**Background**

A company that inspects towers and maps sites from the air needs a quadcopter with a three-axis camera gimbal. It flies its own fleet and repairs it on site, so a damaged aircraft should be back at work the same day. It flies in dry weather, often from dusty ground and close to large steel structures.

**Goals**

- Hover for 38 minutes with the standard camera.
- Carry the standard full-frame camera and 35 mm lens, or a set up to 0.7 kg heavier.
- Lift at least 1.7 times the heaviest take-off weight, for gusts beside towers.
- Turn the camera 345 degrees each way in pan, 45 each way in roll, and from 45 up to 135 down in tilt, all at 180 degrees a second.
- With the camera facing forward, keep the aircraft out of the picture from level to straight down.
- Hold heading beside steel.
- Change batteries without tools. Take the gimbal off with one hand tool at most. Replace an arm, leg or motor with hand tools.

**Constraints**

- Take-off mass: at most 13 kg with the heaviest camera.
- Size: at most 1,650 mm across the turning blades on the diagonal, and 650 mm high.
- At least 70 mm between the parked gimbal and the ground.
- Each foot takes 100 N sideways at the ground, from any direction.
- Standard camera: 100 x 74 x 42.5 mm, 243 g, with a 1/4-20 thread in its base; it needs 10 to 18 V and 6.5 W. Its lens weighs 120 g and is 61.5 mm across.
- Live pictures go to the ground at 2.4 GHz, control at 900 MHz.
- Volume: 200 a year.
- The maker is a machining shop that assembles by hand. It does not work carbon or glass-fibre laminate.

**Design reasoning**

**What 38 minutes asks of the rotors**

I take 11.1 kg with the standard camera and 11.8 kg with the heaviest; both are estimates. Hover power falls as the propellers grow. With 536 mm propellers the ideal power is about 760 W, and at roughly half overall efficiency I plan on 1,500 W. An 18 inch propeller would need about 1,500 x 21 / 18 = 1,750 W. A 25 inch one, with the same gap between neighbours, would measure about 1,700 mm over the tips, past the limit. So I choose 21 inch folding propellers.

The motors stand 462 mm from the centre. Neighbours are 653 mm apart, which leaves 117 mm between discs, and the reach is 2 x (462 + 268) = 1,460 mm.

Hover takes about 0.7 N m per rotor; the direct-drive outrunners are rated at 0.9 and peak at 1.4. Full throttle gives 56 N each.

**Two packs in series**

Two 22.2 V, 22 Ah packs hold 977 Wh and weigh 4.4 kg. In parallel they would draw 68 A in hover; in series they draw 34 A, so leads and plugs stay manageable. The price is that losing either pack stops all four rotors. A falling aircraft can kill, so before release two 44.4 V packs in parallel, no heavier and each behind a blocking diode, must replace these; either alone can then feed a landing, but only pulling both plugs cuts the power. Where the diodes sit, how they shed their heat and how the leads bring both packs to the power board have still to be worked out. Full throttle takes 85 A, which the 8 mm² main leads may carry for seconds only.

The packs lie either side of the centre on the upper plate. The dome drops in on its four bayonet feet and turns 8 degrees to open or shut, and straps hold the packs, so a change needs no tool.

**Arms that survive a bad landing**

The legs hang straight down from the motor mounts, 410 mm from the centre. Skids under the belly would be lighter, but would stand beside the lens. Here the front legs lie about 55 degrees off the forward view, and the lens sees 27 degrees to each side.

Landing sizes the arm, not thrust. A push of 100 N along the arm, 428 mm below its axis, makes 43 N m; full thrust makes 56 x 0.313 = 17.5 N m at the outer clamp. The arm is a 22 mm tube in 7075 aluminium with a 1 mm wall. Across its root pin hole the section modulus is about 270 mm³, so the stress is about 160 MPa. Tripled at the hole's edge it is about 480, against a yield near 500.

A push across the arm tries to twist the mount round the tube. Two 4 mm dog points key it, each carrying 43 / (2 x 0.0105) = 2.0 kN on a 1 mm wall, or 510 MPa of bearing pressure. A through bolt would be stronger but would block the bore, where the controller's lead runs.

**Two plates and split clamps**

Each arm lies in two split clamps, 37 mm apart, between two 3 mm plates. Screws through both plates could squeeze the clamps shut, but then lifting the upper plate would free the arms, and the laminate would carry the clamping force. Each cap therefore has its own two screws, and two more for the plate.

The plates are routed from phenolic laminate. In aluminium the pair would weigh about 0.65 kg more before holes.

**Finding north beside a tower**

A compass would sit near tower steel and near leads carrying 34 A or more. Two satellite receivers under the dome, 232 mm apart, give the heading instead. The aerials for pictures and control hang from separate pods on opposite sides.

**Steady pictures without gear play**

A geared servo with half a degree of play would shift the picture by 35 x tan 0.5° = 0.3 mm on the sensor. All three gimbal axes therefore use direct brushless motors, rated at 0.15 N m and peaking at 0.25.

Such motors can't hold much weight off balance, so the pan arm, yoke, posts and camera slide all adjust. Camera and cradle, 1.4 kg with the heaviest set, take 0.014 N m for each millimetre of error. Balanced, with their mass about 50 mm from the tilt axis, they reach 180 degrees a second in under 0.1 s. Pan carries about 2.4 kg further out and needs about 0.3 s.

With the power off these motors hold nothing, and rolled to its stop the lower bar's end would come within about 25 mm of the ground. So roll and tilt each have a parking lock: a thumb screw with a nylon tip, set by hand through the motor's housing against its rotor. Pressed with 50 N, it holds about 50 x 0.2 x 0.023 = 0.23 N m, more than the motor's rated 0.15. A patch in its thread keeps it from shaking loose, and the flight controller has still to be set not to arm until both axes have turned freely.

The roll axis carries the camera 128 mm ahead of its front bearing. With bearings 17 mm apart, camera and cradle put 13.7 x 128 / 17 = 103 N on the rear one and 117 N on the front; the yoke adds some more. At the 6 mm that fits inside the motor it would be about 320 N. So on pan and roll the front bearing reaches into the cup. Tilt keeps the short spacing, as a seventh bearing supports the cradle's far end.

Sixteen silicone balls carry the gimbal. Its plate lies above the plates that hold them, so a torn ball doesn't drop the camera.

**Wires through three turning axes**

Pan goes nearly a full turn each way, so its twelve wires pass through a slip ring. Roll and tilt pass theirs through 9 mm hollow shafts, and have stops 3 degrees beyond their working ranges. The gimbal's coupling has twelve spring contacts, a key and a threaded ring, so one joint carries load, power and video. The flight controller shares its 5 V converter only with the satellite receivers, and has a second input from another.

**How the pieces are made**

- Mounts, clamps and gimbal links are milled, mostly in 6061. Casting the mounts would still leave the tube socket, motor seat and threads to machine. Leg caps, drive hubs and post clamps are 7075.
- Motor cups, carriers and hubs are turned.
- Dome and skirt are vacuum formed in ASA, with a nominal 1.6 mm skin; the dome's side drafts by 1.5 degrees.
- Pods, masts and pack stops are printed in PA12, which needs no moulds at 200 a year.
- Feet are moulded in EPDM and grip the leg with 0.8 mm of interference.
- Motors, propellers, speed controllers, packs, radios, computer and bearings are bought.

**Putting it together and taking it apart**

The lower plate is filled first, then the belly fittings and gimbal suspension. Complete arms drop into their saddles, and caps and upper plate close over them. Gimbal, camera, canopy and packs follow; propellers come last.

A leg comes off with two M4 screws, as a bonded unit with its cap. Four screws let the controller's case down to reach the motor's screws. An arm takes longer: both packs, 8 skirt screws, 16 plate screws, the main leads, the flight controller's three plugs, 4 cap screws and the arm's own two plugs.

**Check against the brief**

- Hover, 38 minutes: 977 / 1,500 gives 39 minutes, but only with flat packs, so not met in use. A 20 % reserve leaves 31 minutes, and the heaviest camera shortens both. With that reserve, 38 minutes take 1,500 x 38 / 60 / 0.8 = 1,188 Wh, or 270 Wh/kg at the same pack mass: such packs must be found before release, or will the buyer accept 31 minutes? To be flown.
- Standard camera: met; a 1/4-20 screw holds it, and it gets 15 V through a 1 A fuse.
- Camera 0.7 kg heavier: the drives have the capacity once it is balanced, and the bearings too, 117 N against a static rating near 1,000; balance to be tested with each set. Only 74.5 mm is free under the top bar, so a taller body needs longer posts.
- Lift: 4 x 56 / (11.8 x 9.81) = 1.94 for the seconds a gust lasts, but not shown as the packs empty and thrust falls. 1.7 takes 49 N a rotor, to be measured at the reserve's voltage; with less, the motors need more rpm per volt.
- Gimbal ranges: met; stops at 48 degrees in roll, and at 48 up and 138 down in tilt. Pan has none. Speed: to be tested.
- Clear picture: met in hover, facing forward from level to straight down. Above about 15 degrees up, blades enter the frame, and panning toward a diagonal brings in a leg. A nose dipped further than that in flight spoils even a level picture, so the flight controller must limit it.
- Heading beside steel: to be tested.
- Batteries without tools: met. Gimbal: met, one hex key for the ring's set screw. Arm, leg and motor: met, with the arm slow. Back at work the same day: open, as threadlocker can take 24 hours to cure; a faster one must be chosen.
- Mass: 11.8 kg estimated; to be weighed.
- Size: met, 1,460 mm across of 1,650 and 572 mm high of 650.
- Ground clearance: met on paper with roll and tilt locked level, 89 mm under the jaw's screw with the standard camera. With the cradle slid 13 mm down, as far as it goes, it is 91 - 13 - 2.2 = 75.8 mm. The jaw has a button-head screw for this; a thumb screw 11 mm high would leave 67 mm. The sag of the silicone balls comes off these figures and may be 5.8 mm at most; it must be measured.
- Foot load: not shown from every direction. Across the arm the tube wall starts to crush at about 135 N, if both dog points share the load; along it the edge of the tube's root pin hole starts to yield just above 100 N, and the leg cap's screws at about 250 N. A slanting push, which bends and twists at once, must be worked out, the tube's wall thickened if it yields, and the leg tested.
- Radio links: to be tested.
- Volume: nothing needs large tooling, but the shop's machining hours for 200 sets a year must still be added up.
- Laminate: the plates are phenolic; the FR4 circuit boards must be bought finished.
- Dust: the slots under the power board are open, so a filter or a coating for it must be chosen.

The model still has the two 22.2 V, 22 Ah packs in series, without blocking diodes.

design.py (build123d, millimetres) builds the pieces and their assembly, and ends with product, the parts list, where each made piece names the folder of its shop programs. Part 1 of 4:

FILE: design.py
"""Survey quadcopter with a three-axis camera gimbal. The nose points to -y; the aircraft's left is +x.

Threads in metal that have no lock nut go in with medium threadlocker, but for those that are set by hand and the jaw's screw, which its ring brakes.
"""
import functools
import math

from build123d import *


# ---------------------------------------------------------------- screw holes, by thread
TAP_DRILL = {2: 1.6, 2.5: 2.05, 3: 2.5, 4: 3.3, 5: 4.2}
CLEAR = {2: 2.2, 2.5: 2.7, 3: 3.4, 4: 4.5, 5: 5.5}
SINK = {2: 4.5, 2.5: 5.6, 3: 6.7, 5: 11.2}  # ISO 10642 heads
PILOT = {2.2: 1.7, 2.9: 2.3}  # thread-forming screws in nylon
DOWEL_PRESS = 0.02  # an m6 dowel is pressed into a hole reamed so much under its size
LEAD_IN = 0.6

# ---------------------------------------------------------------- arms, legs and rotors
HEADINGS = (315, 45, 135, 225)  # front left, rear left, rear right, front right
ARM_Z, ARM_D, ARM_WALL, ARM_FROM = 428, 22, 1, 95
MOUNT_R, MOTOR_X, LEG_X = 400, 62, 10  # the mount's inner end from the centre; motor and leg from that end
MOUNT_L, MOUNT_W, MOUNT_TOP, MOUNT_LOW, SEAT_UNDER = 117, 38, 19, -14, 13.5
ARM_SOCKET, ARM_BORE, WIRE_BORE = 37, ARM_D + 0.08, 18.5
ARM_L = MOUNT_R + ARM_SOCKET - ARM_FROM
PIN_D, PIN_L, PIN_FOOT = 4, 8, -17.5  # a pin in each saddle keeps the rotor level, and leaves the tube's bore free
DOG_X, DOG_THREAD, DOG_L, DOG_POINT = (LEG_X, 24), 6, 8, 1.5  # two dog-point screws do the same in the mount
PIN_WAY = PIN_D + 0.1
EAR_L, EAR_W, EAR_LOW, EAR_TOP = 2 * LEG_X, 54, -8, -2
EAR_SCREWS = [(LEG_X, -23), (LEG_X, 23)]
CHEEK_FROM, CHEEK_TO, BAY_FROM, BAY_W, FLUTE_DEEP = 42, 85, 40, 30, 0.8
FLUTE_W, FLUTES = 3, [[(12, 11), (39, 11), (43.5, 13)], [(12, 6.5), (40, 6.5), (54, 13)], [(12, 2), (41, 2), (64.5, 13)]]
WINDOW = (83, 112, -12, 12)
CAP_LOW, SPIGOT_L, SPIGOT_BORE = -13.5, 22, 12
LEG_D, LEG_WALL, FOOT_H, FOOT_FLOOR, FOOT_RIBS = 18, 1, 34, 7, 8
LEG_L, FOOT_BORE = ARM_Z + CAP_LOW - FOOT_FLOOR, LEG_D - 0.8
CASE_FROM, CASE_TO, CASE_W, CASE_LOW, CASE_FLOOR, CASE_TOP = 41, 98, 28, -8, -6, 9
FIN_PITCH, FIN_GAP, FIN_H, FIN_ROWS, FIN_FILES = 5.4, 2.8, 3, 7, 5
CASE_SCREWS = [(45, -10), (45, 10), (94, -15.7), (94, 15.7)]
CASE_HEAD_Z = -6.5
PHASE_Y, PHASE_Z, PHASE_HOLE = (-8, 0, 8), 0, 6.5
ESC_FROM, ESC_TO, ESC_W, ESC_TOP = 54, 84, 21, 2
MOTOR_D, MOTOR_H, MOTOR_PCD, PROP_PCD = 67, 26, 30, 16
PROP_R, BLADE_PIVOT = 268, 21
BLADE = [(34, 17, 4, 11, 5), (44, 27, 17, 9, 4.5), (54, 40, 23, 6, 4), (75, 40, 17, 6.5, 3.6), (105, 38, 13, 7, 3.2), (175, 33, 10, 7, 2.6),
         (235, 27, 9, 7, 2), (257, 24, 8, 7, 1.6), (PROP_R, 9, 8, 7.5, 1)]  # radius, chord, pitch angle, height, thickness

# ---------------------------------------------------------------- chassis
PLATE_T, LOWER_Z, UPPER_Z, LOWER_D, UPPER_D = 3, 399, 457, 330, 317
FLOOR_Z, DECK_Z = LOWER_Z + PLATE_T, UPPER_Z + PLATE_T
CLAMP_R, CLAMP_T, CLAMP_W, CLAMP_PITCH, CLAMP_GAP = (107, 144), 10, 44, 35, 1
CLAMP_H, CLAMP_CAP_H = ARM_Z - FLOOR_Z, UPPER_Z - ARM_Z
CAP_EAR_H, CAP_TOWER_W, CAP_TOWER_PITCH = 12, 20, 12  # a root cap's ears take the clamp screws, its tower the upper plate
ARM_PINS = [(r - ARM_FROM, 1) for r in CLAMP_R] + [(MOUNT_R + x - ARM_FROM, -1) for x in DOG_X]  # along the tube; 1 underneath, -1 on top
BLOCK_FROM, BLOCK_TO, BLOCK_W, BLOCK_LOW, BLOCK_SCREW = 153, 189, 23, 395, 159
PILLAR_R = 154
POWER_AF, POWER_T, POWER_POST = 110, 1.6, 20
TERMINAL_AT, TERMINAL_H, RING_LUG_T = [(-8, 47), (8, 47)], 6, 1  # minus and plus
PACK_L, PACK_W, PACK_H, PACK_X, DECK_T, MAT_T = 190, 76, 68, 63, 4, 2
MAT_Y, STRAP_Y, STRAP_W, STRAP_T, STOP_T, STOP_PITCH = 43.5, 35, 20, 1.5, 9, 20
PACK_PLAY, STOP_PAD_R, STOP_PAD_Z = 5, 7, 8.5  # at each end; sponge pads take packs from 187 to 193 long
SOCKET_AT = [(-46, 127), (46, 127)]
SOCKET_PITCH, SOCKET_HOLE, SOCKET_Z, POLE_PITCH = 38, (28.4, 15.4), (-13, 4), 14
TRAY_W, TRAY_L, TRAY_T, PAD_T, PILOT_L, PILOT_H = 42, 88, 2, 5, 84, 14
MAST_Y, MAST_H, MAST_PITCH, PUCK_D, PUCK_H = (-116, 116), 66, 32, 44, 14  # the line between two receivers gives the heading
GROMMET_HOLE, GROMMET_WALL = 14, 1.5
BELLY_WAYS = {"lamps": (-22, -73), "video": (-22, 82), "switch": (22, 82)}
FEED_WAY, FEED_WAY_D = (-72, 7), 20
COMPUTER, RADIO, MODEM = (-32, 32, -146, -88, 24), (84, 128, -30, 30, 16), (-152, -120, -28, 28, 12)  # x, y and height

# ---------------------------------------------------------------- canopy
RIM_Z, LIP_Z, SEAM_Z, RIM_R, SEAM_R, SPIGOT_R, FLANGE_R, SKIN = 397, 411, 451, 170, 165, 161.9, 149, 1.6
SKIRT_TOP = DECK_Z + SKIN
HOOD_R, HOOD_W, HOOD_TOP, HOOD_BLEND, SLOT_W, SIDE_SLOT_TOP = 187, 38, 443, 2.5, 24, 446
FRAME_R, FRAME_W = 168.5, 34  # raised round the side slot
DOME_DRAFT, DOME_KNEE = 1.5, 492
DOME = [(160, 517), (149, 536), (130, 548), (96, 559.5), (50, 568.5), (0, 572)]  # radius, height
BAYONET_R, BAYONET_W, BAYONET_TURN, BAYONETS = 144, 6, 8, range(0, 360, 90)  # the dome drops in, and turns anticlockwise until it clicks
SHANK_L, TOE_L, TOE_T, DETENT_Y, DETENT_H = 6, 18, 2.4, 9, 0.5

# ---------------------------------------------------------------- belly fittings
PANEL_W, PANEL_T, PANEL_BEND, PANEL_LOW, PANEL_Y, LAMP_TRAY_TO = 92, 2, 2, 367, 159, -79
LAMP_X, LAMP_Z, LAMP_D = (-30.6, -10.2, 10.2, 30.6), 384, 10
HOLDER_W, HOLDER_H, HOLDER_T, LAMP_BOARD_T = 80, 24, 12, 1.6
HOLDER_SCREWS = [(-20.4, -150), (20.4, -150)]
LAMP_BOARD_SCREWS = [(-20.4, 4), (20.4, 4)]
LAMP_BOARD_H = 18
LAMP_POSTS = [(-40, -125), (40, -125), (-40, -85), (40, -85)]
TRAY_SLOTS, TRAY_SLOT_Y, TRAY_SLOT_W = (-20, 0, 20), (-135, -95), 8
TAIL_FLANGE, SWITCH_AT, SWITCH_HOLE = 22, (22, 381), 12.2
TAIL_SCREWS = [(-36, 144), (36, 144)]
TAIL_HOLES, TAIL_SLOT_X, TAIL_SLOT_Z, TAIL_SLOT_W = [(-38, 383), (-33, 372)], -27, (374, 388), 4
AERIAL_LEAN, AERIAL_Y, POD_WALL, SMA_HOLE, SMA_HEX, SMA_NUT = 40, 41, 3, 6.6, 9.2, 2
RADIO_POD = (148, 165, 157, 378, 153)  # from x, to x, the aerials' x and z, the x of its screws and lead slots
MODEM_POD = (-150, -97, -106, 391, -106)
TONGUE_NOTCH = 160.5

# ---------------------------------------------------------------- gimbal suspension
DAMPER_PLATE_Z, DAMPER_GAP, DAMPER_HOLE = 365, 10, 8
GIMBAL_PLATE_Z = DAMPER_PLATE_Z + PLATE_T + DAMPER_GAP
CLUSTER, DAMPER_PITCH = (76.2, 76), (26.4, 24)
HANGERS = [(-13.2, 38.2), (13.2, 38.2), (0, -36)]  # from the cluster's middle; the second goes into a root saddle
HANGER_L, HANGER_THREAD, STUD_L = LOWER_Z - DAMPER_PLATE_Z - PLATE_T, 8.5, 16
COUPLING_AF, COUPLING_THREAD, COUPLING_PITCH = 56, 52, 1
COUPLING_Z, OCTAGON_Z, COUPLING_FLOOR, COUPLING_SPLIT, RING_Z = 347, 355.5, 359, 366, 334
BOARD_LIFT = 0.6  # the gimbal's boards stand on bosses, so that no copper lies on metal
COUPLING_BOARD_AF, COUPLING_BOARD_T = 47, 1.2
PORTS = {180: (18, -1.5), 90: (11, 0), 225: (11, 0), 270: (11, 0), 315: (11, 0)}  # heading: width, and how far off the middle
RING_D, RING_BORE, RING_GROOVES = 57, 48.6, [2.5 + 3 * k for k in range(6)]
RING_LIP, RING_NECK, RING_SCREW_Z = 5, RING_BORE - 0.4, RING_GROOVES[1] + 0.55
RING_PILOT, KEY_L, KEY_PROUD = 3.5, 14, 6.5  # the ring's plain mouth centres the plug, and the key is 2 mm in before the thread starts
CONTACT_AT, CONTACT_W, KEY_AT, KEY_D = (0, -9), (14, 8), (-17, 0), 4

# ---------------------------------------------------------------- gimbal drive, along its axis from the seam
HUB_D, HUB_FACE, HUB_TOP, HUB_PCD, SHAFT_D, SHAFT_BORE, SHAFT_END, SHAFT_PITCH = 46, -2.5, 1.5, 32, 12, 9, 17, 0.75
HUB_RECESS, YOKE_BORE = 14, 44
BEARING_D, BEARING_W, BEARING_Z, PRESS = 21, 5, (2.5, 8.5), 0.01
BEARING_SEAT, IDLER_SEAT, SHAFT_SEAT = BEARING_D - PRESS, 13 - PRESS, SHAFT_D - 0.01  # outer rings are pressed, inner rings slide
REACH, SPACER_D, LONG_HUB_D = 11, 14.4, 40  # on the overhung pan and roll axes the front bearing reaches so far into the cup
CLIP_Z, SEAT_END = BEARING_Z[0] + BEARING_W, BEARING_Z[1] + BEARING_W - 0.8
STATOR_D, STATOR_BORE, STATOR_Z = 40, 24, (4, 10)
CARRIER_D, WEB_Z, CARRIER_TOP, CARRIER_ROOM = 48, (12, 14.5), 18.2, 35
DRIVE_BOARD_Z, DRIVE_BOARD_D, DRIVE_BOARD_T, DRIVE_BOARD_HOLE = CARRIER_TOP + BOARD_LIFT, 44, 1.2, 8
CHAMBER_D, LUG_R, LUG_D = 45, 21.5, 6
LUGS = [(0, -LUG_R), (0, LUG_R)]
DRIVE_BOARD_SCREWS = [(-13.6, 14.2), (13.6, -14.2)]
PHASE_WAY, PHASE_WAY_L, PHASE_WAY_W = (0, -15.2), 9, 3.2
MAGNET_D, HALL_R = 22, 11.2

# ---------------------------------------------------------------- gimbal links
PAN_Z, AXIS_Z, ROLL_Y, TILT_X, TILT_Y = 314, 149, 92, 87, -42  # the seams and axes of the three motors
BARREL_D, TILT_D = 55, 52
ROLL_STOPS, TILT_STOPS = (-48, 48), (-48, 138)  # 3 degrees beyond the working ranges
STOP_R, STOP_H, ROLL_PIN_D, ROLL_PIN_L, TILT_PEG_D = 25, 2, 2.5, 6, 3
LOCK_D, LOCK_L, LOCK_Z, LOCK_BOSS_D, LOCK_BOSS_R = 3, 8, 4.5, 7, 28  # parking locks, which press on the rotors of roll and tilt
LOCK_SEAT = CARRIER_D / 2 + 0.2 + LOCK_L  # under the knob, from the motor's axis; drawn slack
PAN_END, ROLL_END, TILT_END, CAP_T = 29, 35.5, 25.5, 2.5
LINK_W, LINK_T, LINK_WALL, COVER_T, COVER_SEAT, COVER_INSET = 30, 13, 1.8, 1.2, 1.3, 0.2
WIRE_SLOT, COVER_FROM, CHANNEL_FROM, PAN_WIDENS, YOKE_WIDENS, SCREW_WALL = (-10, 22), 14, 16, 46, 40, 5.6  # along a link from the cup's axis
CUP_TOP, CUP_SLOT, CUP_PINCH, CUP_PLATE_T = -0.4, -16, 0.2, 2.5
CUP_BOSS_D, CUP_BOSS_H = 6, 1.5  # the cup plate's boss stands in the wire slot, and ends a link's balancing travel before the wires are caught
CUP_END = CUP_SLOT - LINK_T
PAN_ARM_TOP, PAN_ARM_NOSE, POST_FRONT, POST_BACK, KNEE_Z = PAN_Z + CUP_SLOT, -55, 103, 124, 216
LAP_LOW, LAP_TOP, LAP_Y = 183, 205, 109
LAP_SCREWS = [(-9, 194), (9, 194)]
NOSE_GROOVE, YOKE_GROOVE, GROOVE_DEEP, PAN_TICKS, TICK_DEEP, PAN_STOP_AT = (-45, -18), (-50, -20), 1.5, range(30, 43, 3), 0.3, (9.5, 55)
PAN_COVER_SCREWS = [(PAN_WIDENS - 1, PAN_ARM_TOP - SCREW_WALL / 2), (70.5, 279), (107, 213)]  # their heads clear the cup over the whole scale
ROLL_WAY, WAY_D, CLIP_H = (-8.5, 119), 6, 3
SIDE_T, YOKE_RIGHT, YOKE_LEFT, YOKE_BACK = 11, TILT_X + TILT_END, -128, ROLL_Y + CUP_SLOT
YOKE_LAP, YOKE_STEP, YOKE_KNEE, YOKE_SPLAY, TILT_WAY_Z = (4, 24), -7, 26, 32, 5
PAN_SLANT, YOKE_SLANT, YOKE_CLIP_Z = [(76, 266.5), (102, 221.5)], [(86, 69.6), (YOKE_RIGHT - LINK_WALL, YOKE_KNEE - 0.5)], AXIS_Z + 9  # walls of the wire channels
YOKE_COVER_SCREWS = [(35, YOKE_BACK - SCREW_WALL / 2), (80, 72.6)]
POST_X, POST_D, POST_LOW, POST_TOP = (-104, 73), 12, 103, 172
BAR_W, BAR_LOW, TOP_BAR_W, TOP_BAR_Z, TOP_BAR_T = 21, 91, 16, 185.5, 7
KNURL_D, POST_TICKS = 17.6, range(5, 31, 5)  # the ticks are the balance scale
TOP_BAR_HOLES, TOP_BAR_SEATS = (-80, -41, -2, 37), (-70, -32, 6, 44)  # in its front, and in its top
CLAMP_HALF, CLAMP_FACE, LEVER_Y, LEVER_X, SLIT = 8, 9, -11, -4, 1
CLAMP_END = TILT_X + HUB_FACE - POST_X[1]
IDLER_PIN_D, IDLER_PIN_SEAT, IDLER_COLLAR_D = 5.99, 5.97, 28
SENSOR_Y, SENSOR_L, SENSOR_W, SENSOR_T = 42, 42, 28, 1.2
SENSOR_SCREWS = [(-17.5, 10.8), (17.5, -10.8)]
CAMERA_X, CAMERA_FRONT, CAMERA_Z, CAMERA_W, CAMERA_H, CAMERA_DEEP = 8, -64, 111, 100, 74, 42.5
SLIDE_W, SLIDE_LOW, SLIDE_FLANGE, SLIDE_Y, SLIDE_LIP = 28, 99, 104, (-100, -10), 4
DOVETAIL, DOVETAIL_PLAY, DOVETAIL_CUTTER, RUN_OUT = 60, 0.2, 16, 14
JAW_SCREW, JAW_BACK, JAW_W, JAW_LOW, JAW_FLOOR, CATCH_HEAD = 23, 29, 11, 96, 94.5, 3
TRIPOD_D, TRIPOD_SEAT = 6.35, 106  # 1/4-20 UNC

# ---------------------------------------------------------------- plugs, from pin 1 on
ETHERNET, CAN, USB = ["ETH_TXP", "ETH_TXN", "ETH_RXP", "ETH_RXN"], ["CANH", "CANL"], ["USB_DP", "USB_DN"]
PINS = {
    "pilot power": ["+5V_PILOT", "+5V_PILOT", "AMPS", "VOLTS", "GND", "GND"],
    "pilot backup": ["+5V_BACKUP", "+5V_BACKUP", "GND", "GND"],
    "pilot signals": ["PWM4", "PWM3", *CAN, "TX1", "RX1", "LAMP", "TX2", "RX2", "ARM", "PWM2", "PWM1", "GND"],
    "front receiver": ["+5V", "TX3", "RX3", "GND"],
    "rear receiver": ["+5V", "TX4", "RX4", "GND"],
    "computer": ["+15V_COMPUTER", "TX2", "RX2", *ETHERNET, "GND"],
    "radio": ["+15V_RADIO", *ETHERNET, "GND", "GND"],
    "modem": ["+5V_MODEM", "+5V_MODEM", "TX1", "RX1", "GND", "GND"],
    "lamps": ["+5V", "LAMPS", "GND"],
    "switch": ["BUTTON", "GND"],
    "gimbal feed": [*4 * ["+15V"], *CAN, *4 * ["GND"]],
    "video": [*USB, "GND"],
    "gimbal": [*4 * ["+15V"], *CAN, "GND", "GND", *USB, "GND", "GND"],
    "accessory": ["+15V_ACCESSORY", *CAN, "GND"],
    "camera": ["+15V_CAMERA", "FOCUS", "TRIGGER", "EXPOSURE", "GND"],  # the camera's own pin order is assumed
    "camera video": ["+5V_USB", *USB[::-1], "GND"],
    "phases": ["U", "V", "W"]}
UP, DOWN, AFT, FORE, LEFT, RIGHT = (0, 0, 1), (0, 0, -1), (0, 1, 0), (0, -1, 0), (1, 0, 0), (-1, 0, 0)
UNIT_SOCKETS = {  # the mouth on the bought unit, the way it looks, and the way its pins run
    "pilot power": ((-13.8, -PILOT_L / 2, 7), FORE, RIGHT), "pilot signals": ((1.2, -PILOT_L / 2, 7), FORE, RIGHT), "pilot backup": ((15, -PILOT_L / 2, 7), FORE, RIGHT),
    "front receiver": ((0, -32, PILOT_H), UP, LEFT), "rear receiver": ((0, 32, PILOT_H), UP, LEFT),
    "computer": ((16, COMPUTER[3], 14), AFT, RIGHT), "video": ((0, COMPUTER[3], 7), AFT, RIGHT),
    "radio": ((RADIO[0], 12, 10), RIGHT, FORE), "modem": ((MODEM[1], -10, 6), LEFT, AFT)}
CAMERA_PORT, CAMERA_USB, CAMERA_HDMI = (26, 45), (26, 23), (26, 14)


# ================================================================ patterns and features
def polar(r, angle, across=0):
    a = math.radians(angle)
    return r * math.cos(a) - across * math.sin(a), r * math.sin(a) + across * math.cos(a)


def circle_of(count, d, start=0):
    return [polar(d / 2, start + 360 * k / count) for k in range(count)]


def corners(wide, long, x=0, y=0):
    return [(x + i * wide / 2, y + j * long / 2) for i in (-1, 1) for j in (-1, 1)]


def module_screws(module):
    x0, x1, y0, y1, _ = module
    return corners(x1 - x0 - 10, y1 - y0 - 10, (x0 + x1) / 2, (y0 + y1) / 2)


def throttle_side(heading):
    """How far an arm's signal socket stands beside its power socket."""
    return 13 if heading % 180 == 45 else -13


ORIGIN = [(0, 0)]
FRONT = Plane.XZ  # sketches in x and z; distances run toward -y
SIDE = Plane.YZ  # sketches in y and z; distances run toward +x
CLAMP_SCREWS = [polar(r, a, s * CLAMP_PITCH / 2) for a in HEADINGS for r in CLAMP_R for s in (-1, 1)]
TOWER_SCREWS = [polar(r, a, s * CAP_TOWER_PITCH / 2) for a in HEADINGS for r in CLAMP_R for s in (-1, 1)]
PILLARS = circle_of(8, 2 * PILLAR_R, 22.5)
POWER_SCREWS = corners(92, 38) + [(-18.5, 50)]  # the fifth backs the terminals
TERMINAL_PINS = [(4.435 * i, 4.435 * j) for i in (-1, 0, 1) for j in (-1, 0, 1)]  # REDCUBE THR, M5
STOP_Y = (PACK_L + STOP_T) / 2 + PACK_PLAY
STOP_SCREWS = [p for x in (-PACK_X, PACK_X) for p in corners(STOP_PITCH, 2 * STOP_Y, x)]
SOCKET_SCREWS = [(x + s * SOCKET_PITCH / 2, y) for x, y in SOCKET_AT for s in (-1, 1)]
MAST_SCREWS = [(s * MAST_PITCH / 2, y) for y in MAST_Y for s in (-1, 1)]
PILOT_SCREWS = corners(30, 44)
QUARTERS = corners(2, 2)
HANGER_AT = [(i * (CLUSTER[0] + x), j * (CLUSTER[1] + y)) for i, j in QUARTERS for x, y in HANGERS]
SADDLE_HANGERS = [p for p in CLAMP_SCREWS if any(math.dist(p, q) < 1 for q in HANGER_AT)]
PLATE_HANGERS = [q for q in HANGER_AT if all(math.dist(p, q) > 1 for p in SADDLE_HANGERS)]
DAMPER_AT = [p for i, j in QUARTERS for p in corners(*DAMPER_PITCH, i * CLUSTER[0], j * CLUSTER[1])]
COUPLING_SCREWS = circle_of(4, 53, 22.5)
COUPLING_BOARD_SCREWS = [(-14, 9), (14, 9)]
HUB_SCREWS, LONG_HUB_SCREWS = circle_of(4, HUB_PCD, 45), corners(20, 24)
CUP_SCREWS = corners(41, 18)
YOKE_SCREW_Y = (YOKE_LAP[0] + 5, YOKE_LAP[1] - 5)


def rod(d, low, high, at=ORIGIN, plane=Plane.XY, mode=Mode.ADD):
    with BuildSketch(plane.offset(low), mode=Mode.PRIVATE) as s:
        with Locations(*at):
            Circle(d / 2)
    extrude(s.sketch, high - low, dir=plane.z_dir, mode=mode)


def holes(d, low, high, at=ORIGIN, plane=Plane.XY):
    rod(d, low, high, at, plane, Mode.SUBTRACT)


def sunk_holes(thread, face, through, at, plane=Plane.XY):
    """Clearance holes from face to through, countersunk at face."""
    holes(CLEAR[thread], min(face, through), max(face, through), at, plane)
    turn = Rot(0 if through > face else 180, 0, 0)
    with Locations(*[plane.location * Pos(x, y, face) * turn for x, y in at]):
        Cone(SINK[thread] / 2, thread / 2, (SINK[thread] - thread) / 2, align=(Align.CENTER, Align.CENTER, Align.MIN), mode=Mode.SUBTRACT)


def lead_in(d, face, toward, at=(0, 0), plane=Plane.XY, wide=LEAD_IN):
    """Chamfers the mouth of a bore that runs from face toward that height."""
    with Locations(plane.location * Pos(*at, face) * Rot(0 if toward > face else 180, 0, 0)):
        Cone(d / 2 + wide, d / 2, wide, align=(Align.CENTER, Align.CENTER, Align.MIN), mode=Mode.SUBTRACT)


def tapped_holes(thread, face, to, at=ORIGIN, plane=Plane.XY):
    """Blind threads from face to to; the tap drill goes one diameter further."""
    core, end = TAP_DRILL[thread], to + math.copysign(thread, to - face)
    holes(thread, min(face, to), max(face, to), at, plane)
    holes(core, min(to, end), max(to, end), at, plane)


def block(x0, x1, y0, y1, low, high, r=0, at=ORIGIN, plane=Plane.XY, mode=Mode.ADD):
    with BuildSketch(plane.offset(low), mode=Mode.PRIVATE) as s:
        with Locations(*[(x + (x0 + x1) / 2, y + (y0 + y1) / 2) for x, y in at]):
            if 2 * r >= min(x1 - x0, y1 - y0) - 1e-6:
                SlotOverall(max(x1 - x0, y1 - y0), 2 * r, rotation=0 if x1 - x0 > y1 - y0 else 90)
            elif r:
                RectangleRounded(x1 - x0, y1 - y0, r)
            else:
                Rectangle(x1 - x0, y1 - y0)
    extrude(s.sketch, high - low, dir=plane.z_dir, mode=mode)


def pocket(*sizes, **more):
    block(*sizes, mode=Mode.SUBTRACT, **more)


def flute(points, wide, low, high, plane):
    """A groove with round ends along the points."""
    with BuildSketch(plane.offset(low), mode=Mode.PRIVATE) as s:
        for a, b in zip(points, points[1:]):
            with Locations((Vector(a) + b) / 2):
                SlotCenterToCenter(math.dist(a, b), wide, math.degrees(math.atan2(b[1] - a[1], b[0] - a[0])))
    extrude(s.sketch, high - low, dir=plane.z_dir, mode=Mode.SUBTRACT)


def outline(points, plane=Plane.XY, r=0):
    """A face through corners (u, v) or (u, v, radius)."""
    with BuildSketch(plane, mode=Mode.PRIVATE) as s:
        with BuildLine():
            Polyline(*[p[:2] for p in points], close=True)
        make_face()
        for p in points:
            if radius := (p[2] if len(p) > 2 else r):
                fillet(s.vertices().sort_by_distance((*p[:2], 0))[0], radius)
    return s.sketch


def prism(points, low, high, r=0, plane=Plane.XY, mode=Mode.ADD):
    extrude(outline(points, plane.offset(low), r), high - low, dir=plane.z_dir, mode=mode)


def turned(profile, mode=Mode.ADD):
    """Revolves corners (diameter, z) or (diameter, z, radius) about z."""
    revolve(outline([(p[0] / 2, *p[1:]) for p in profile], Plane.XZ), Axis.Z, mode=mode)


def heading_plane(angle):
    """Sketches across and up; distances run outward at that angle."""
    return Plane((0, 0, 0), x_dir=(*polar(0, angle, 1), 0), z_dir=(*polar(1, angle), 0))


# ================================================================ chassis
def make_lower_plate():
    with BuildPart() as p:
        rod(LOWER_D, 0, PLATE_T)
        screws = CLAMP_SCREWS + PILLARS + POWER_SCREWS + PLATE_HANGERS + LAMP_POSTS + TAIL_SCREWS + [polar(BLOCK_SCREW, a) for a in HEADINGS]
        screws += [q for module in (COMPUTER, RADIO, MODEM) for q in module_screws(module)] + pod_screws(RADIO_POD) + pod_screws(MODEM_POD)
        holes(CLEAR[3], 0, PLATE_T, screws)
        pocket(TONGUE_NOTCH, LOWER_D, -BLOCK_W / 2 - 3, BLOCK_W / 2 + 3, 0, PLATE_T, 3)
        holes(GROMMET_HOLE, 0, PLATE_T, list(BELLY_WAYS.values()))
        holes(FEED_WAY_D, 0, PLATE_T, [FEED_WAY])
        pocket(-5, 5, -11, 11, 0, PLATE_T, 4, at=[(pod[4], y) for pod in (RADIO_POD, MODEM_POD) for y in (-29, 29)])  # aerial leads
        pocket(-3, 3, -22, 22, 0, PLATE_T, 3, at=[(x, 0) for x in range(-24, 25, 12)])  # vents under the power board
        for x0, x1, y0, y1, _ in (COMPUTER, RADIO, MODEM):  # these bare each module's floor to the outside air
            pocket(-3, 3, y0 + 11, y1 - 11, 0, PLATE_T, 3, at=[((x0 + x1) / 2 + x, 0) for x in (-10, 0, 10)])
    return p.part


def make_upper_plate():
    with BuildPart() as p:
        rod(UPPER_D, 0, PLATE_T)
        holes(CLEAR[3], 0, PLATE_T, TOWER_SCREWS + PILLARS + STOP_SCREWS + SOCKET_SCREWS + MAST_SCREWS)
        pocket(-36, 36, -98, -50, 0, PLATE_T, 10)  # fingers reach the sockets on the power board's front edge
        prism([(-15, 41), (15, 41), (26, 54), (26, 88), (-26, 88), (-26, 54)], 0, PLATE_T, 5, mode=Mode.SUBTRACT)  # and the main lead's terminals
        holes(8, 0, PLATE_T, POWER_SCREWS[:4])  # a driver reaches the power board, which then slides out aft
        wide, long = SOCKET_HOLE
        pocket(-wide / 2, wide / 2, -long / 2, long / 2, 0, PLATE_T, 2, at=SOCKET_AT)
        for x in (-PACK_X, PACK_X):
            pocket(-2, 2, -STRAP_W / 2 - 2, STRAP_W / 2 + 2, 0, PLATE_T, 2, at=corners(PACK_W + STRAP_T, 2 * STRAP_Y, x))
        pocket(-9, 9, -35, 35, 0, PLATE_T, 9, at=[(-124, 0), (124, 0)])
        end, stop = (math.degrees(y / BAYONET_R) for y in ((SHANK_L + TOE_L) / 2 + 1, (TOE_L - SHANK_L) / 2 - 0.3))
        inner, outer = (BAYONET_R + s * (BAYONET_W / 2 + 2) for s in (-1, 1))
        for a in BAYONETS:  # a slot for each foot of the dome, and a notch for its detent
            shut = a + BAYONET_TURN
            prism([polar(inner, a - end), polar(outer, a - end), polar(outer, shut - stop), polar(inner, shut - stop)], 0, PLATE_T, 1.8, mode=Mode.SUBTRACT)
            pocket(inner, outer, DETENT_Y - 2, DETENT_Y + 2, 0, PLATE_T, 2, plane=Plane.XY.rotated((0, 0, shut)))
    return p.part


def make_root_saddle():
    """Below the tube's axis, which is x."""
    with BuildPart() as p:
        block(-CLAMP_W / 2, CLAMP_W / 2, -CLAMP_H, -CLAMP_GAP / 2, -CLAMP_T / 2, CLAMP_T / 2, 1, plane=SIDE)
        holes(ARM_D, -CLAMP_T, CLAMP_T, plane=SIDE)
        pocket(-12.5, 12.5, -CLAMP_H - 5, -ARM_D / 2 - 8, -CLAMP_T, CLAMP_T, 4.5, plane=SIDE)
        holes(PIN_WAY, PIN_FOOT, 0)
        at = [(0, -CLAMP_PITCH / 2), (0, CLAMP_PITCH / 2)]
        holes(2.5, -CLAMP_H, 0, at)
        holes(3, -CLAMP_H, -CLAMP_H + 8, at)
        holes(3, -10, 0, at)
    return p.part


def make_root_cap():
    """Upside down, below the tube's axis, which is x."""
    with BuildPart() as p:
        half = [(CLAMP_W / 2, -CLAMP_GAP / 2, 1), (CLAMP_W / 2, -CAP_EAR_H, 1), (CAP_TOWER_W / 2, -CAP_EAR_H, 4.5), (CAP_TOWER_W / 2, -CLAMP_CAP_H, 1)]
        prism(half + [(-y, z, r) for y, z, r in reversed(half)], -CLAMP_T / 2, CLAMP_T / 2, plane=SIDE)
        holes(ARM_D, -CLAMP_T, CLAMP_T, plane=SIDE)
        holes(CLEAR[3], -CAP_EAR_H, 0, [(0, -CLAMP_PITCH / 2), (0, CLAMP_PITCH / 2)])
        tapped_holes(3, -CLAMP_CAP_H, -CLAMP_CAP_H + 8.5, [(0, -CAP_TOWER_PITCH / 2), (0, CAP_TOWER_PITCH / 2)])
    return p.part


def make_arm_block():
    """Closes the skirt's slot under an arm; z = 0 on the arm's axis."""
    with BuildPart() as p:
        step = LOWER_D / 2 + 1
        prism([(BLOCK_FROM, -CLAMP_H), (step, -CLAMP_H), (step, BLOCK_LOW - ARM_Z), (BLOCK_TO, BLOCK_LOW - ARM_Z, 1.5), (BLOCK_TO, -5), (BLOCK_FROM, -5)],
              -BLOCK_W / 2, BLOCK_W / 2, plane=FRONT)
        holes(ARM_D + 0.6, BLOCK_FROM, BLOCK_TO, plane=SIDE)
        pocket(step + 2, BLOCK_TO - 3, -9, 9, BLOCK_LOW - ARM_Z + 2, 0, 2)
        pocket(-8.5, 8.5, BLOCK_LOW - ARM_Z + 3, -15, BLOCK_TO - 1, BLOCK_TO, 2, plane=SIDE)
        holes(PILOT[2.9], -CLAMP_H, -CLAMP_H + 9, [(BLOCK_SCREW, 0)])
    return p.part


def make_battery_deck():
    with BuildPart() as p:
        end = STOP_Y + STOP_T / 2 + 1
        half = [(PACK_W / 2 - 2, -51, 5), (PACK_W / 2 - 2, 51, 5), (16, 51, 4), (16, end, 4)]
        prism([(16, -end, 4), (16, -51, 4), *half, (-16, end, 4), (-16, 51, 4), *[(-x, -y, r) for x, y, r in half]], 0, DECK_T)
        pocket(-25, 25, -15, 15, 0, DECK_T, 6, at=[(0, -19), (0, 19)])
        pocket(-9, 9, -10, 10, 0, DECK_T, 4, at=corners(28, 151))  # clears the heads of the upper plate's screws
        holes(CLEAR[3], 0, DECK_T, corners(STOP_PITCH, 2 * STOP_Y))
    return p.part


def make_pack_stop():
    with BuildPart() as p:
        prism([(-STOP_T / 2, 0), (STOP_T / 2, 0), (STOP_T / 2, 12), (1, 22), (-2, 22), (-STOP_T / 2, 17)], -15, 15, plane=SIDE)
        holes(PILOT[2.9], 0, 10, [(-STOP_PITCH / 2, 0), (STOP_PITCH / 2, 0)])
    return p.part


def make_avionics_tray():
    with BuildPart() as p:
        block(-TRAY_W / 2, TRAY_W / 2, -TRAY_L / 2, TRAY_L / 2, 0, TRAY_T, 4)
        pocket(-9, 9, -20, 20, 0, TRAY_T, 5)
        holes(CLEAR[3], 0, TRAY_T, PILOT_SCREWS)
    return p.part


def make_receiver_mast():
    with BuildPart() as p:
        block(-21, 21, -9, 9, 0, 8, 6)
        turned([(16, 0), (16, MAST_H - 14), (PUCK_D - 4, MAST_H - 2), (PUCK_D - 4, MAST_H), (0, MAST_H), (0, 0)])
        turned([(12, 0), (12, MAST_H - 13), (28, MAST_H - 4), (28, MAST_H), (0, MAST_H), (0, 0)], Mode.SUBTRACT)
        holes(PILOT[2.9], 0, 8, [(-MAST_PITCH / 2, 0), (MAST_PITCH / 2, 0)])
    return p.part


# ================================================================ canopy
@functools.cache
def skirt_body(inset, low=0):
    """All that lies inside the skirt's skin, inset by so much; z = 0 at the rim."""
    lip, seam, top = LIP_Z - RIM_Z, SEAM_Z - RIM_Z, SKIRT_TOP - RIM_Z
    with BuildPart() as p:
        turned([(0, -10), (2 * (RIM_R + 0.5 - inset), -10), (2 * (RIM_R - 0.6 - inset), lip - inset / 3, 5 - inset),
                (2 * (SEAM_R + 1.2 - inset), lip + 4.5 - inset / 3, 3 + inset), (2 * (SEAM_R - inset), seam - 3 - inset / 2.5),
                (2 * (SPIGOT_R + 0.3 - inset), seam - inset / 2.5), (2 * (SPIGOT_R - inset), top - inset, 2.5 - inset), (0, top - inset)])
        split(bisect_by=Plane.XY.offset(low))
        with BuildPart(mode=Mode.PRIVATE) as hood:
            foot, crown, high = HOOD_W / 2 - inset, HOOD_W / 2 - 2.5 - inset, HOOD_TOP - RIM_Z - inset
            prism([(-foot, -10), (foot, -10), (crown, high, 13 - inset), (-crown, high, 13 - inset)], SEAM_R - 10, HOOD_R + 5, plane=SIDE)
            prism([(HOOD_R + 0.5 - inset, -10), (HOOD_R + 9, -10), (HOOD_R + 9, 60), (HOOD_R - 2.5 - inset, 60)], -30, 30, plane=FRONT, mode=Mode.SUBTRACT)
            fillet([e for e in hood.faces().sort_by(Axis.X)[-1].edges() if e.center().Z > -9], 3 - inset)
            split(bisect_by=Plane.XY.offset(low))
        add([hood.part.rotate(Axis.Z, a) for a in HEADINGS])
        fillet([e for e in p.edges(Select.NEW) if e.center().Z > low + 0.1], HOOD_BLEND + inset)
        with BuildPart():
            half, high = FRAME_W / 2 - inset, SIDE_SLOT_TOP + 3.5 - RIM_Z - inset
            prism([(-half - 0.5, lip - 4), (half + 0.5, lip - 4), (half - 1, high, 7 - inset), (1 - half, high, 7 - inset)], SEAM_R - 10, FRAME_R - inset, plane=SIDE)
            fillet([e for e in faces().sort_by(Axis.X)[-1].edges() if e.center().Z > lip], 2.2 - inset)
    return p.part


def make_skirt():
    outside, inside, top = skirt_body(0), skirt_body(SKIN, -5), SKIRT_TOP - RIM_Z
    with BuildPart() as p:
        add(outside)
        add(inside, mode=Mode.SUBTRACT)
        holes(2 * FLANGE_R, top - 5, top + 1)
        holes(CLEAR[3], top - 5, top + 1, PILLARS)
        for a in HEADINGS:
            pocket(-SLOT_W / 2, SLOT_W / 2, -20, ARM_Z - RIM_Z + SLOT_W / 2, HOOD_R - 8, HOOD_R + 2, SLOT_W / 2, plane=heading_plane(a))
        pocket(-SLOT_W / 2, SLOT_W / 2, -20, SIDE_SLOT_TOP - RIM_Z, SEAM_R - 5, RIM_R + 2, 4, plane=SIDE)
    return p.part


@functools.cache
def dome_body(inset, low=0):
    """All that lies inside the dome's skin, inset by so much; z = 0 at the seam."""
    slope = math.tan(math.radians(DOME_DRAFT))
    knee = DOME_KNEE - SEAM_Z
    ways = [(-slope, 1), (-1, 0)]
    crown = Edge.make_spline([(SEAM_R - knee * slope, knee), *[(r, z - SEAM_Z) for r, z in DOME]], [Vector(w) for w in ways], scale=False)
    points = [crown @ (k / 12) + (crown % (k / 12)).rotate(Axis.Z, 90) * inset for k in range(13)]
    with BuildPart() as p:
        with BuildSketch(Plane.XZ):
            with BuildLine():
                Spline(*points, tangents=ways, tangent_scalars=(1, 1))
                Polyline(points[-1], (0, low), (SEAM_R - inset - low * slope, low), points[0])
            make_face()
        revolve(axis=Axis.Z)
    return p.part


def make_dome():
    outside, inside = dome_body(0), dome_body(SKIN, -5)
    with BuildPart() as p:
        add(outside)
        add(inside, mode=Mode.SUBTRACT)
    return p.part


def make_dome_lug():
    """A bayonet foot, solvent-welded inside the dome in a jig: its sprung toe turns in under the upper plate. In the dome's frame."""
    low, under, slope = SKIRT_TOP - SEAM_Z, UPPER_Z - SEAM_Z, math.tan(math.radians(DOME_DRAFT))
    inner, half = BAYONET_R - BAYONET_W / 2, (SHANK_L + TOE_L) / 2
    with BuildPart() as p:
        prism([(inner, low), (SEAM_R, low), (SEAM_R, low + 24), (SEAM_R - 5, low + 24), (SEAM_R - 9, low + 6), (inner, low + 4)], -half, half, plane=FRONT)
        turned([(0, 0), (2 * (SEAM_R - SKIN), 0), (2 * (SEAM_R - SKIN - 40 * slope), 40), (0, 40)], Mode.INTERSECT)
        prism([(-half, low), (-half, under - TOE_T, 1), (half, under - TOE_T), (half, under - 1), (DETENT_Y + 0.4, under + DETENT_H), (DETENT_Y - 0.8, under + DETENT_H),
               (DETENT_Y - 1.8, under), (SHANK_L - half, under), (SHANK_L - half, low)], inner, inner + BAYONET_W, plane=SIDE)
    return p.part


# ================================================================ arms
def make_arm_tube():
    with BuildPart() as p:
        rod(ARM_D, 0, ARM_L)
        holes(ARM_D - 2 * ARM_WALL, 0, ARM_L)
        for z, side in ARM_PINS:
            holes(PIN_WAY, *sorted((0, side * ARM_D)), [(0, z)], SIDE)
    return p.part


def make_leg_tube():
    with BuildPart() as p:
        rod(LEG_D, 0, LEG_L)
        holes(LEG_D - 2 * LEG_WALL, 0, LEG_L)
    return p.part


def make_motor_mount():
    """x runs outward from the inner end; z = 0 on the arm's axis."""
    half = MOUNT_W / 2
    with BuildPart() as p:
        prism([(0, -half, 3), (MOUNT_L, -half, 6), (MOUNT_L, half, 6), (0, half, 3)], MOUNT_LOW, MOUNT_TOP)
        ear = [(0, EAR_W / 2, 3), (EAR_L, EAR_W / 2, 2.6), (EAR_L, half, 4.2), (EAR_L + 5, half)]
        prism(ear + [(q[0], -q[1], *q[2:]) for q in ear[::-1]], EAR_LOW, EAR_TOP)
        pocket(-1, EAR_L + 0.5, -EAR_W, EAR_W, MOUNT_LOW, EAR_LOW)
        prism([(CHEEK_FROM, MOUNT_LOW), (CHEEK_TO, SEAT_UNDER, 8), (MOUNT_L + 1, SEAT_UNDER), (MOUNT_L + 1, MOUNT_LOW)], -half, half, plane=FRONT, mode=Mode.SUBTRACT)
        pocket(BAY_FROM, MOUNT_L + 9, -BAY_W / 2, BAY_W / 2, MOUNT_LOW, SEAT_UNDER, 4.5)
        pocket(*WINDOW, SEAT_UNDER, MOUNT_TOP, 4.5)  # the phase leads rise here
        holes(ARM_BORE, 0, ARM_SOCKET, plane=SIDE)
        lead_in(ARM_BORE, 0, ARM_SOCKET, plane=SIDE)
        holes(DOG_THREAD, 0, MOUNT_TOP, [(x, 0) for x in DOG_X])
        holes(WIRE_BORE, ARM_SOCKET, BAY_FROM + 1, plane=SIDE)
        for side in (-1, 1):  # a sunk panel with three flutes in each flank
            panel, flutes = (sorted((side * half, side * (half - k * FLUTE_DEEP))) for k in (1, 2))
            prism([(7, 15.5), (72, 15.5), (41, -5), (27, -5), (24, -0.5), (7, -0.5)], *panel, 2, FRONT, Mode.SUBTRACT)
            for points in FLUTES:
                flute(points, FLUTE_W, *flutes, FRONT)
        holes(4, EAR_LOW, EAR_TOP, EAR_SCREWS)
        holes(2.5, SEAT_UNDER, MOUNT_TOP, CASE_SCREWS)
        holes(12, SEAT_UNDER, MOUNT_TOP, [(MOTOR_X, 0)])
        sunk_holes(3, SEAT_UNDER, MOUNT_TOP, [(MOTOR_X + x, y) for x, y in circle_of(4, MOTOR_PCD, 45)])  # motor base: 4 x M3 on 30
    return p.part


def make_leg_cap():
    """Seats on the mount's ears, beds the arm and carries the leg; in the mount's frame."""
    with BuildPart() as p:
        block(0, EAR_L, -EAR_W / 2, EAR_W / 2, CAP_LOW, EAR_LOW, 3)
        rod(LEG_D - 2 * LEG_WALL - 0.2, CAP_LOW - SPIGOT_L, CAP_LOW, [(LEG_X, 0)])
        chamfer(p.edges().sort_by(Axis.Z)[0], 0.3)
        holes(SPIGOT_BORE, CAP_LOW - SPIGOT_L, CAP_LOW - 2, [(LEG_X, 0)])
        holes(ARM_D, -1, EAR_L + 1, plane=SIDE)
        holes(CLEAR[4], CAP_LOW, EAR_LOW, EAR_SCREWS)
    return p.part


def make_controller_case():
    """The speed controller's pin-finned tray; in the mount's frame."""
    half = CASE_W / 2
    with BuildPart() as p:
        flank = [(CASE_FROM, half, 4), (CASE_TO - 12, half, 5), (CASE_TO - 6, half + 4.5, 3), (CASE_TO, half + 4.5, 3)]
        plan = flank + [(x, -y, r) for x, y, r in flank[::-1]]
        prism(plan, CASE_LOW, SEAT_UNDER)
        pocket(CASE_FROM + 7, CASE_TO - 7, -EAR_W, EAR_W, CASE_TOP, SEAT_UNDER)
        pocket(CASE_TO - 8, CASE_TO + 1, -half + 1.5, half - 1.5, CASE_TOP, SEAT_UNDER)
        pocket(CASE_FROM + 8, CASE_TO - 2, -half + 1.5, half - 1.5, CASE_FLOOR, SEAT_UNDER, 4.5)
        pocket(CASE_FROM - 1, CASE_FROM + 9, -7, 7, CASE_FLOOR, SEAT_UNDER)
        pin = (FIN_PITCH - FIN_GAP) / 2
        block(-pin, pin, -pin, pin, CASE_LOW - FIN_H, CASE_LOW,
              at=[(CASE_TO - 10 - i * FIN_PITCH, (j - (FIN_FILES - 1) / 2) * FIN_PITCH) for i in range(FIN_ROWS) for j in range(FIN_FILES)])
        holes(PHASE_HOLE, CASE_TO - 6, CASE_TO, [(y, PHASE_Z) for y in PHASE_Y], SIDE)
        holes(CLEAR[2.5], CASE_LOW, SEAT_UNDER, CASE_SCREWS)
        pocket(CASE_FROM - 1, CASE_FROM + 7, -EAR_W, EAR_W, CASE_LOW, CASE_HEAD_Z)
        pocket(CASE_TO - 7, CASE_TO + 1, -EAR_W, EAR_W, CASE_LOW, CASE_HEAD_Z)
    return p.part


def make_foot():
    with BuildPart() as p:
        turned([(0, 0), (18, 0), (19, 2.5), (24, 2.5), (26.5, 5, 1.5), (22, 17, 8), (23, 25, 20), (21.5, FOOT_H, 0.6), (0, FOOT_H)])
        with BuildPart(mode=Mode.PRIVATE) as rib:
            prism([(10, 17), (10.8, 17), (13, 25, 12), (10.6, 32), (10, 32)], -1.3, 1.3, plane=FRONT)
        with PolarLocations(0, FOOT_RIBS):
            add(rib.part)
        holes(FOOT_BORE, FOOT_FLOOR, FOOT_H)
    return p.part


# ================================================================ belly fittings
def make_lamp_panel():
    """z = 0 at the panel's lower face."""
    high, outer = LOWER_Z - 0.5 - PANEL_LOW, PANEL_BEND + PANEL_T
    with BuildPart() as p:
        prism([(-PANEL_Y, high), (-PANEL_Y, 0, outer), (LAMP_TRAY_TO, 0), (LAMP_TRAY_TO, PANEL_T), (PANEL_T - PANEL_Y, PANEL_T, PANEL_BEND), (PANEL_T - PANEL_Y, high)],
              -PANEL_W / 2, PANEL_W / 2, plane=SIDE)
        fillet(p.edges().filter_by(Axis.Z).group_by(Axis.Y)[-1], 5)
        holes(LAMP_D + 0.2, PANEL_Y - PANEL_T, PANEL_Y, [(x, LAMP_Z - PANEL_LOW) for x in LAMP_X], FRONT)
        holes(CLEAR[3], 0, PANEL_T, LAMP_POSTS + HOLDER_SCREWS)
        pocket(-TRAY_SLOT_W / 2, TRAY_SLOT_W / 2, *TRAY_SLOT_Y, 0, PANEL_T, TRAY_SLOT_W / 2, at=[(x, 0) for x in TRAY_SLOTS])
    return p.part


def make_tail_panel():
    """z = 0 at the face that lies under the lower plate."""
    low, outer = PANEL_LOW - LOWER_Z, PANEL_BEND + PANEL_T
    with BuildPart() as p:
        prism([(PANEL_Y, low), (PANEL_Y, 0, outer), (PANEL_Y - TAIL_FLANGE, 0), (PANEL_Y - TAIL_FLANGE, -PANEL_T), (PANEL_Y - PANEL_T, -PANEL_T, PANEL_BEND), (PANEL_Y - PANEL_T, low)],
              -PANEL_W / 2, PANEL_W / 2, plane=SIDE)
        fillet(p.edges().filter_by(Axis.Y).group_by(Axis.Z)[0], 7)
        holes(SWITCH_HOLE, -PANEL_Y, PANEL_T - PANEL_Y, [(SWITCH_AT[0], SWITCH_AT[1] - LOWER_Z)], FRONT)  # arming switch
        holes(CLEAR[3], -PANEL_T, 0, TAIL_SCREWS)
        holes(CLEAR[3], -PANEL_Y, PANEL_T - PANEL_Y, [(x, z - LOWER_Z) for x, z in TAIL_HOLES], FRONT)
        pocket(-TAIL_SLOT_W / 2, TAIL_SLOT_W / 2, *TAIL_SLOT_Z, -PANEL_Y, PANEL_T - PANEL_Y, TAIL_SLOT_W / 2, at=[(TAIL_SLOT_X, -LOWER_Z)], plane=FRONT)
    return p.part


def make_lamp_holder():
    """A well for each lamp; z runs aft from the panel, y down from the lamps."""
    foot = LAMP_Z - PANEL_LOW - PANEL_T
    with BuildPart() as p:
        prism([(foot - HOLDER_H, 0), (foot - 2.5, 0), (foot, 2.5), (foot, HOLDER_T), (foot - HOLDER_H, HOLDER_T)], -HOLDER_W / 2, HOLDER_W / 2, plane=SIDE)
        holes(LAMP_D + 3, 0, HOLDER_T, [(x, 0) for x in LAMP_X])
        holes(PILOT[2.2], HOLDER_T - 7, HOLDER_T, [(x, -y) for x, y in LAMP_BOARD_SCREWS])
        holes(PILOT[2.9], -foot, 9 - foot, [(x, y + PANEL_Y - PANEL_T) for x, y in HOLDER_SCREWS], FRONT)
    return p.part


def pod_screws(pod):
    return [(pod[4], -9), (pod[4], 9)]


def aerial_seat(pod, side):
    """On the pod's slanted end, with z along the aerial; from the lower plate's underside."""
    return Pos(pod[2], side * AERIAL_Y, pod[3] - LOWER_Z) * Rot(180 + side * AERIAL_LEAN, 0, 0)


def pod_shell(pod):
    """An open box under the lower plate, with an SMA bulkhead hole in each slanted end."""
    x0, x1, x, z, slot = pod
    dy, dz = polar(7, AERIAL_LEAN)
    z -= LOWER_Z
    end = [(AERIAL_Y + dy, 0), (AERIAL_Y + dy, z + dz), (AERIAL_Y - dy, z - dz)]
    prism(end + [(-y, h) for y, h in end[::-1]], x0, x1, plane=SIDE)
    for side in (-1, 1):
        seat = Plane(aerial_seat(pod, side))
        holes(SMA_HOLE, -POD_WALL, 0, plane=seat)
        prism(circle_of(6, SMA_HEX + 0.5), -POD_WALL - 3, -POD_WALL, plane=seat, mode=Mode.SUBTRACT)  # keeps the jack from turning
        holes(10, -34, -POD_WALL - 3, plane=seat)
        pocket(min(x - 5, slot - 3), x + 5, *sorted((side * 14, side * 33)), z - dz + 2, 0, 2)
    holes(PILOT[2.9], -9, 0, pod_screws(pod))


def make_radio_pod():
    with BuildPart() as p:
        pod_shell(RADIO_POD)
        turned([(LOWER_D + 4, -3.5), (2 * HOOD_R, -3.5), (2 * HOOD_R, 0), (LOWER_D + 4, 0)], Mode.SUBTRACT)  # clears the skirt's rim
        edge = LOWER_D / 2 + 0.5  # a tongue rises past the plate and shuts the skirt's side slot
        prism([(RADIO_POD[1] - 1, -3), (edge + 2.5, -3), (edge + 2.5, 12), (edge - 1, 17), (edge - 2, SIDE_SLOT_TOP - LOWER_Z - 2), (edge - 4.5, SIDE_SLOT_TOP - LOWER_Z - 2),
               (edge - 3.5, 16), (edge, 11), (edge, 0), (RADIO_POD[1] - 1, 0)], -BLOCK_W / 2, BLOCK_W / 2, plane=FRONT)
    return p.part


def make_modem_pod():
    with BuildPart() as p:
        pod_shell(MODEM_POD)
        pocket(MODEM_POD[0] - 1, MODEM_POD[2] - 9, -33, 33, -10.5, 0)  # air duct under the modem
        block(MODEM_POD[0], MODEM_POD[0] + 5, -34, 34, -7.5, -6)
        block(MODEM_POD[0], MODEM_POD[0] + 5, -34, 34, -4, -2.5)
    return p.part


# ================================================================ gimbal suspension
def make_hanger():
    """Tapped at both ends for steel screws; z = 0 on the damper plate."""
    with BuildPart() as p:
        turned([(0, 0), (9, 0), (9.6, 0.3), (9.6, 5), (6.5, 6.5), (6.5, HANGER_L - 0.3), (5.9, HANGER_L), (0, HANGER_L)])
        tapped_holes(3, 0, HANGER_THREAD)
        tapped_holes(3, HANGER_L, HANGER_L - HANGER_THREAD)
        pocket(-6, 6, -1, 1, 0, 7, at=[(0, -5), (0, 5)])  # spanner flats, 8 across
    return p.part

def make_damper_plate():
    with BuildPart() as p:
        prism([(-22, 45), (22, 45), (22, -21), (6, -43), (-6, -43), (-22, -21)], 0, PLATE_T, 7)
        holes(DAMPER_HOLE, 0, PLATE_T, corners(*DAMPER_PITCH))
        holes(CLEAR[3], 0, PLATE_T, HANGERS)
    return p.part


def make_gimbal_plate():
    with BuildPart() as p:
        x, y = CLUSTER
        end = [(x + 16, 49), (x + 22, 61), (x + 22, y + 21), (x - 22, y + 21), (x - 22, 62), (36, 44)]  # waisted, to sway clear of the aerials
        half = end + [(-u, v) for u, v in end[::-1]]
        prism(half + [(-u, -v) for u, v in half], 0, PLATE_T, 8)
        holes(DAMPER_HOLE, 0, PLATE_T, DAMPER_AT)
        holes(14, 0, PLATE_T, corners(2 * x, 2 * (y + HANGERS[2][1])))
        pocket(-20, 20, -22, 22, 0, PLATE_T, 8, at=[(-62, 0), (62, 0)])
        holes(CLEAR[3], 0, PLATE_T, COUPLING_SCREWS)
    return p.part


def octagon(across):
    return circle_of(8, across / math.cos(math.radians(22.5)), 22.5)


def coupling_room(play):
    """The coupling board's outline: an octagon whose every other corner gives way to a screw."""
    across = COUPLING_BOARD_AF + 2 * play
    points = []
    for k, corner in enumerate(octagon(across)):
        a = 22.5 + 45 * k
        points += [corner] if k % 2 else [polar(across / 2, a - 22.5, 1.5), polar(across / 2, a + 22.5, -1.5)]
    return points


def make_coupling_base():
    """z = 0 at the face that meets the gimbal's plug."""
    low, floor, top = OCTAGON_Z - COUPLING_Z, COUPLING_FLOOR - COUPLING_Z, COUPLING_SPLIT - COUPLING_Z
    wide, long = CONTACT_W
    with BuildPart() as p:
        turned([(0, 0), (COUPLING_THREAD - 1.4, 0), (COUPLING_THREAD, 0.7), (COUPLING_THREAD, low - 2), (COUPLING_THREAD - 1.6, low - 2), (COUPLING_THREAD - 1.6, low), (0, low)])
        prism(octagon(COUPLING_AF), low, top, 6)
        prism(coupling_room(0.5), floor - BOARD_LIFT, top, 3.5, mode=Mode.SUBTRACT)
        rod(5, low, floor, COUPLING_BOARD_SCREWS)
        for a, (port, off) in PORTS.items():
            pocket(off - port / 2, off + port / 2, floor, top, 15, COUPLING_AF, plane=heading_plane(a))
        pocket(-wide / 2 - 0.5, wide / 2 + 0.5, -long / 2 - 0.5, long / 2 + 0.5, 0, floor, 3.5, at=[CONTACT_AT])
        holes(KEY_D - DOWEL_PRESS, 0, floor, [KEY_AT])
        tapped_holes(3, top, top - 6, COUPLING_SCREWS)
        tapped_holes(2, floor, floor - 5, COUPLING_BOARD_SCREWS)
    return p.part


def make_coupling_lid():
    high = GIMBAL_PLATE_Z - COUPLING_SPLIT
    with BuildPart() as p:
        prism(octagon(COUPLING_AF), 0, high, 6)
        prism(coupling_room(0.5), 0, high - 2, 3.5, mode=Mode.SUBTRACT)
        holes(CLEAR[3], 0, high, COUPLING_SCREWS)
    return p.part


def make_lock_ring():
    """A union nut: its lip draws the plug up to the base; M52 x 1."""
    lip, top = PAN_Z + PAN_END - RING_Z, OCTAGON_Z - 0.5 - RING_Z
    with BuildPart() as p:
        turned([(53, 0), (RING_D - 0.8, 0), (RING_D, 0.4), (RING_D, top - 0.4), (RING_D - 0.8, top), (COUPLING_THREAD + 1.2, top), (COUPLING_THREAD + 0.2, top - 0.5),
                (COUPLING_THREAD + 0.2, top - RING_PILOT), (COUPLING_THREAD, top - RING_PILOT - 0.1), (COUPLING_THREAD, lip + 2),
                (COUPLING_THREAD + 0.4, lip + 2), (COUPLING_THREAD + 0.4, lip), (RING_BORE, lip), (RING_BORE, lip - RING_LIP), (53, lip - RING_LIP)])
        for z in RING_GROOVES:
            turned([(RING_D - 1.2, z), (RING_D + 1, z), (RING_D + 1, z + 1.1), (RING_D - 1.2, z + 1.1)], Mode.SUBTRACT)
        holes(2.5, -RING_D, 0, [(0, RING_SCREW_Z)], FRONT)  # a set screw at the rear keeps it from shaking loose
    return p.part


def make_coupling_plug():
    high = COUPLING_Z - PAN_Z - PAN_END
    wide, long = CONTACT_W
    with BuildPart() as p:
        turned([(0, 0), (50.6, 0), (50.6, high - 0.5), (49.6, high), (0, high)])
        pocket(-wide / 2 - 0.05, wide / 2 + 0.05, -long / 2 - 0.05, long / 2 + 0.05, 0, high, 3.05, at=[CONTACT_AT])
        holes(KEY_D + 0.1, 0, high, [KEY_AT])
        lead_in(KEY_D + 0.1, high, 0, KEY_AT, wide=2 * LEAD_IN)
        sunk_holes(2.5, high, 0, LUGS)
    return p.part


# ================================================================ gimbal drive: short on the tilt axis, which has an idler, and long on pan and roll
def hollow_shaft(reach):
    """A hub's profile from its flange's top to its bore."""
    return [(SPACER_D, HUB_TOP - reach), (SPACER_D, BEARING_Z[0] - reach), (SHAFT_SEAT, BEARING_Z[0] - reach), (SHAFT_SEAT, SEAT_END), (SHAFT_D - 1.1, SEAT_END),
            (SHAFT_D - 1.1, SEAT_END + 1.1), (SHAFT_D, SEAT_END + 1.1), (SHAFT_D, SHAFT_END - 0.5), (SHAFT_D - 1, SHAFT_END), (SHAFT_BORE, SHAFT_END)]


def make_drive_hub():
    with BuildPart() as p:
        turned([(HUB_RECESS + 0.6, HUB_FACE), (HUB_D - 0.65, HUB_FACE), (HUB_D - 0.05, HUB_FACE + 0.3), (HUB_D - 0.05, 0), (YOKE_BORE - 0.05, 0), (YOKE_BORE - 0.05, HUB_TOP - 0.3),
                (YOKE_BORE - 0.65, HUB_TOP), *hollow_shaft(0), (SHAFT_BORE, HUB_FACE + 2), (HUB_RECESS, HUB_FACE + 2), (HUB_RECESS, HUB_FACE + 0.3)])
        holes(2.5, HUB_FACE, HUB_TOP, HUB_SCREWS)
    return p.part
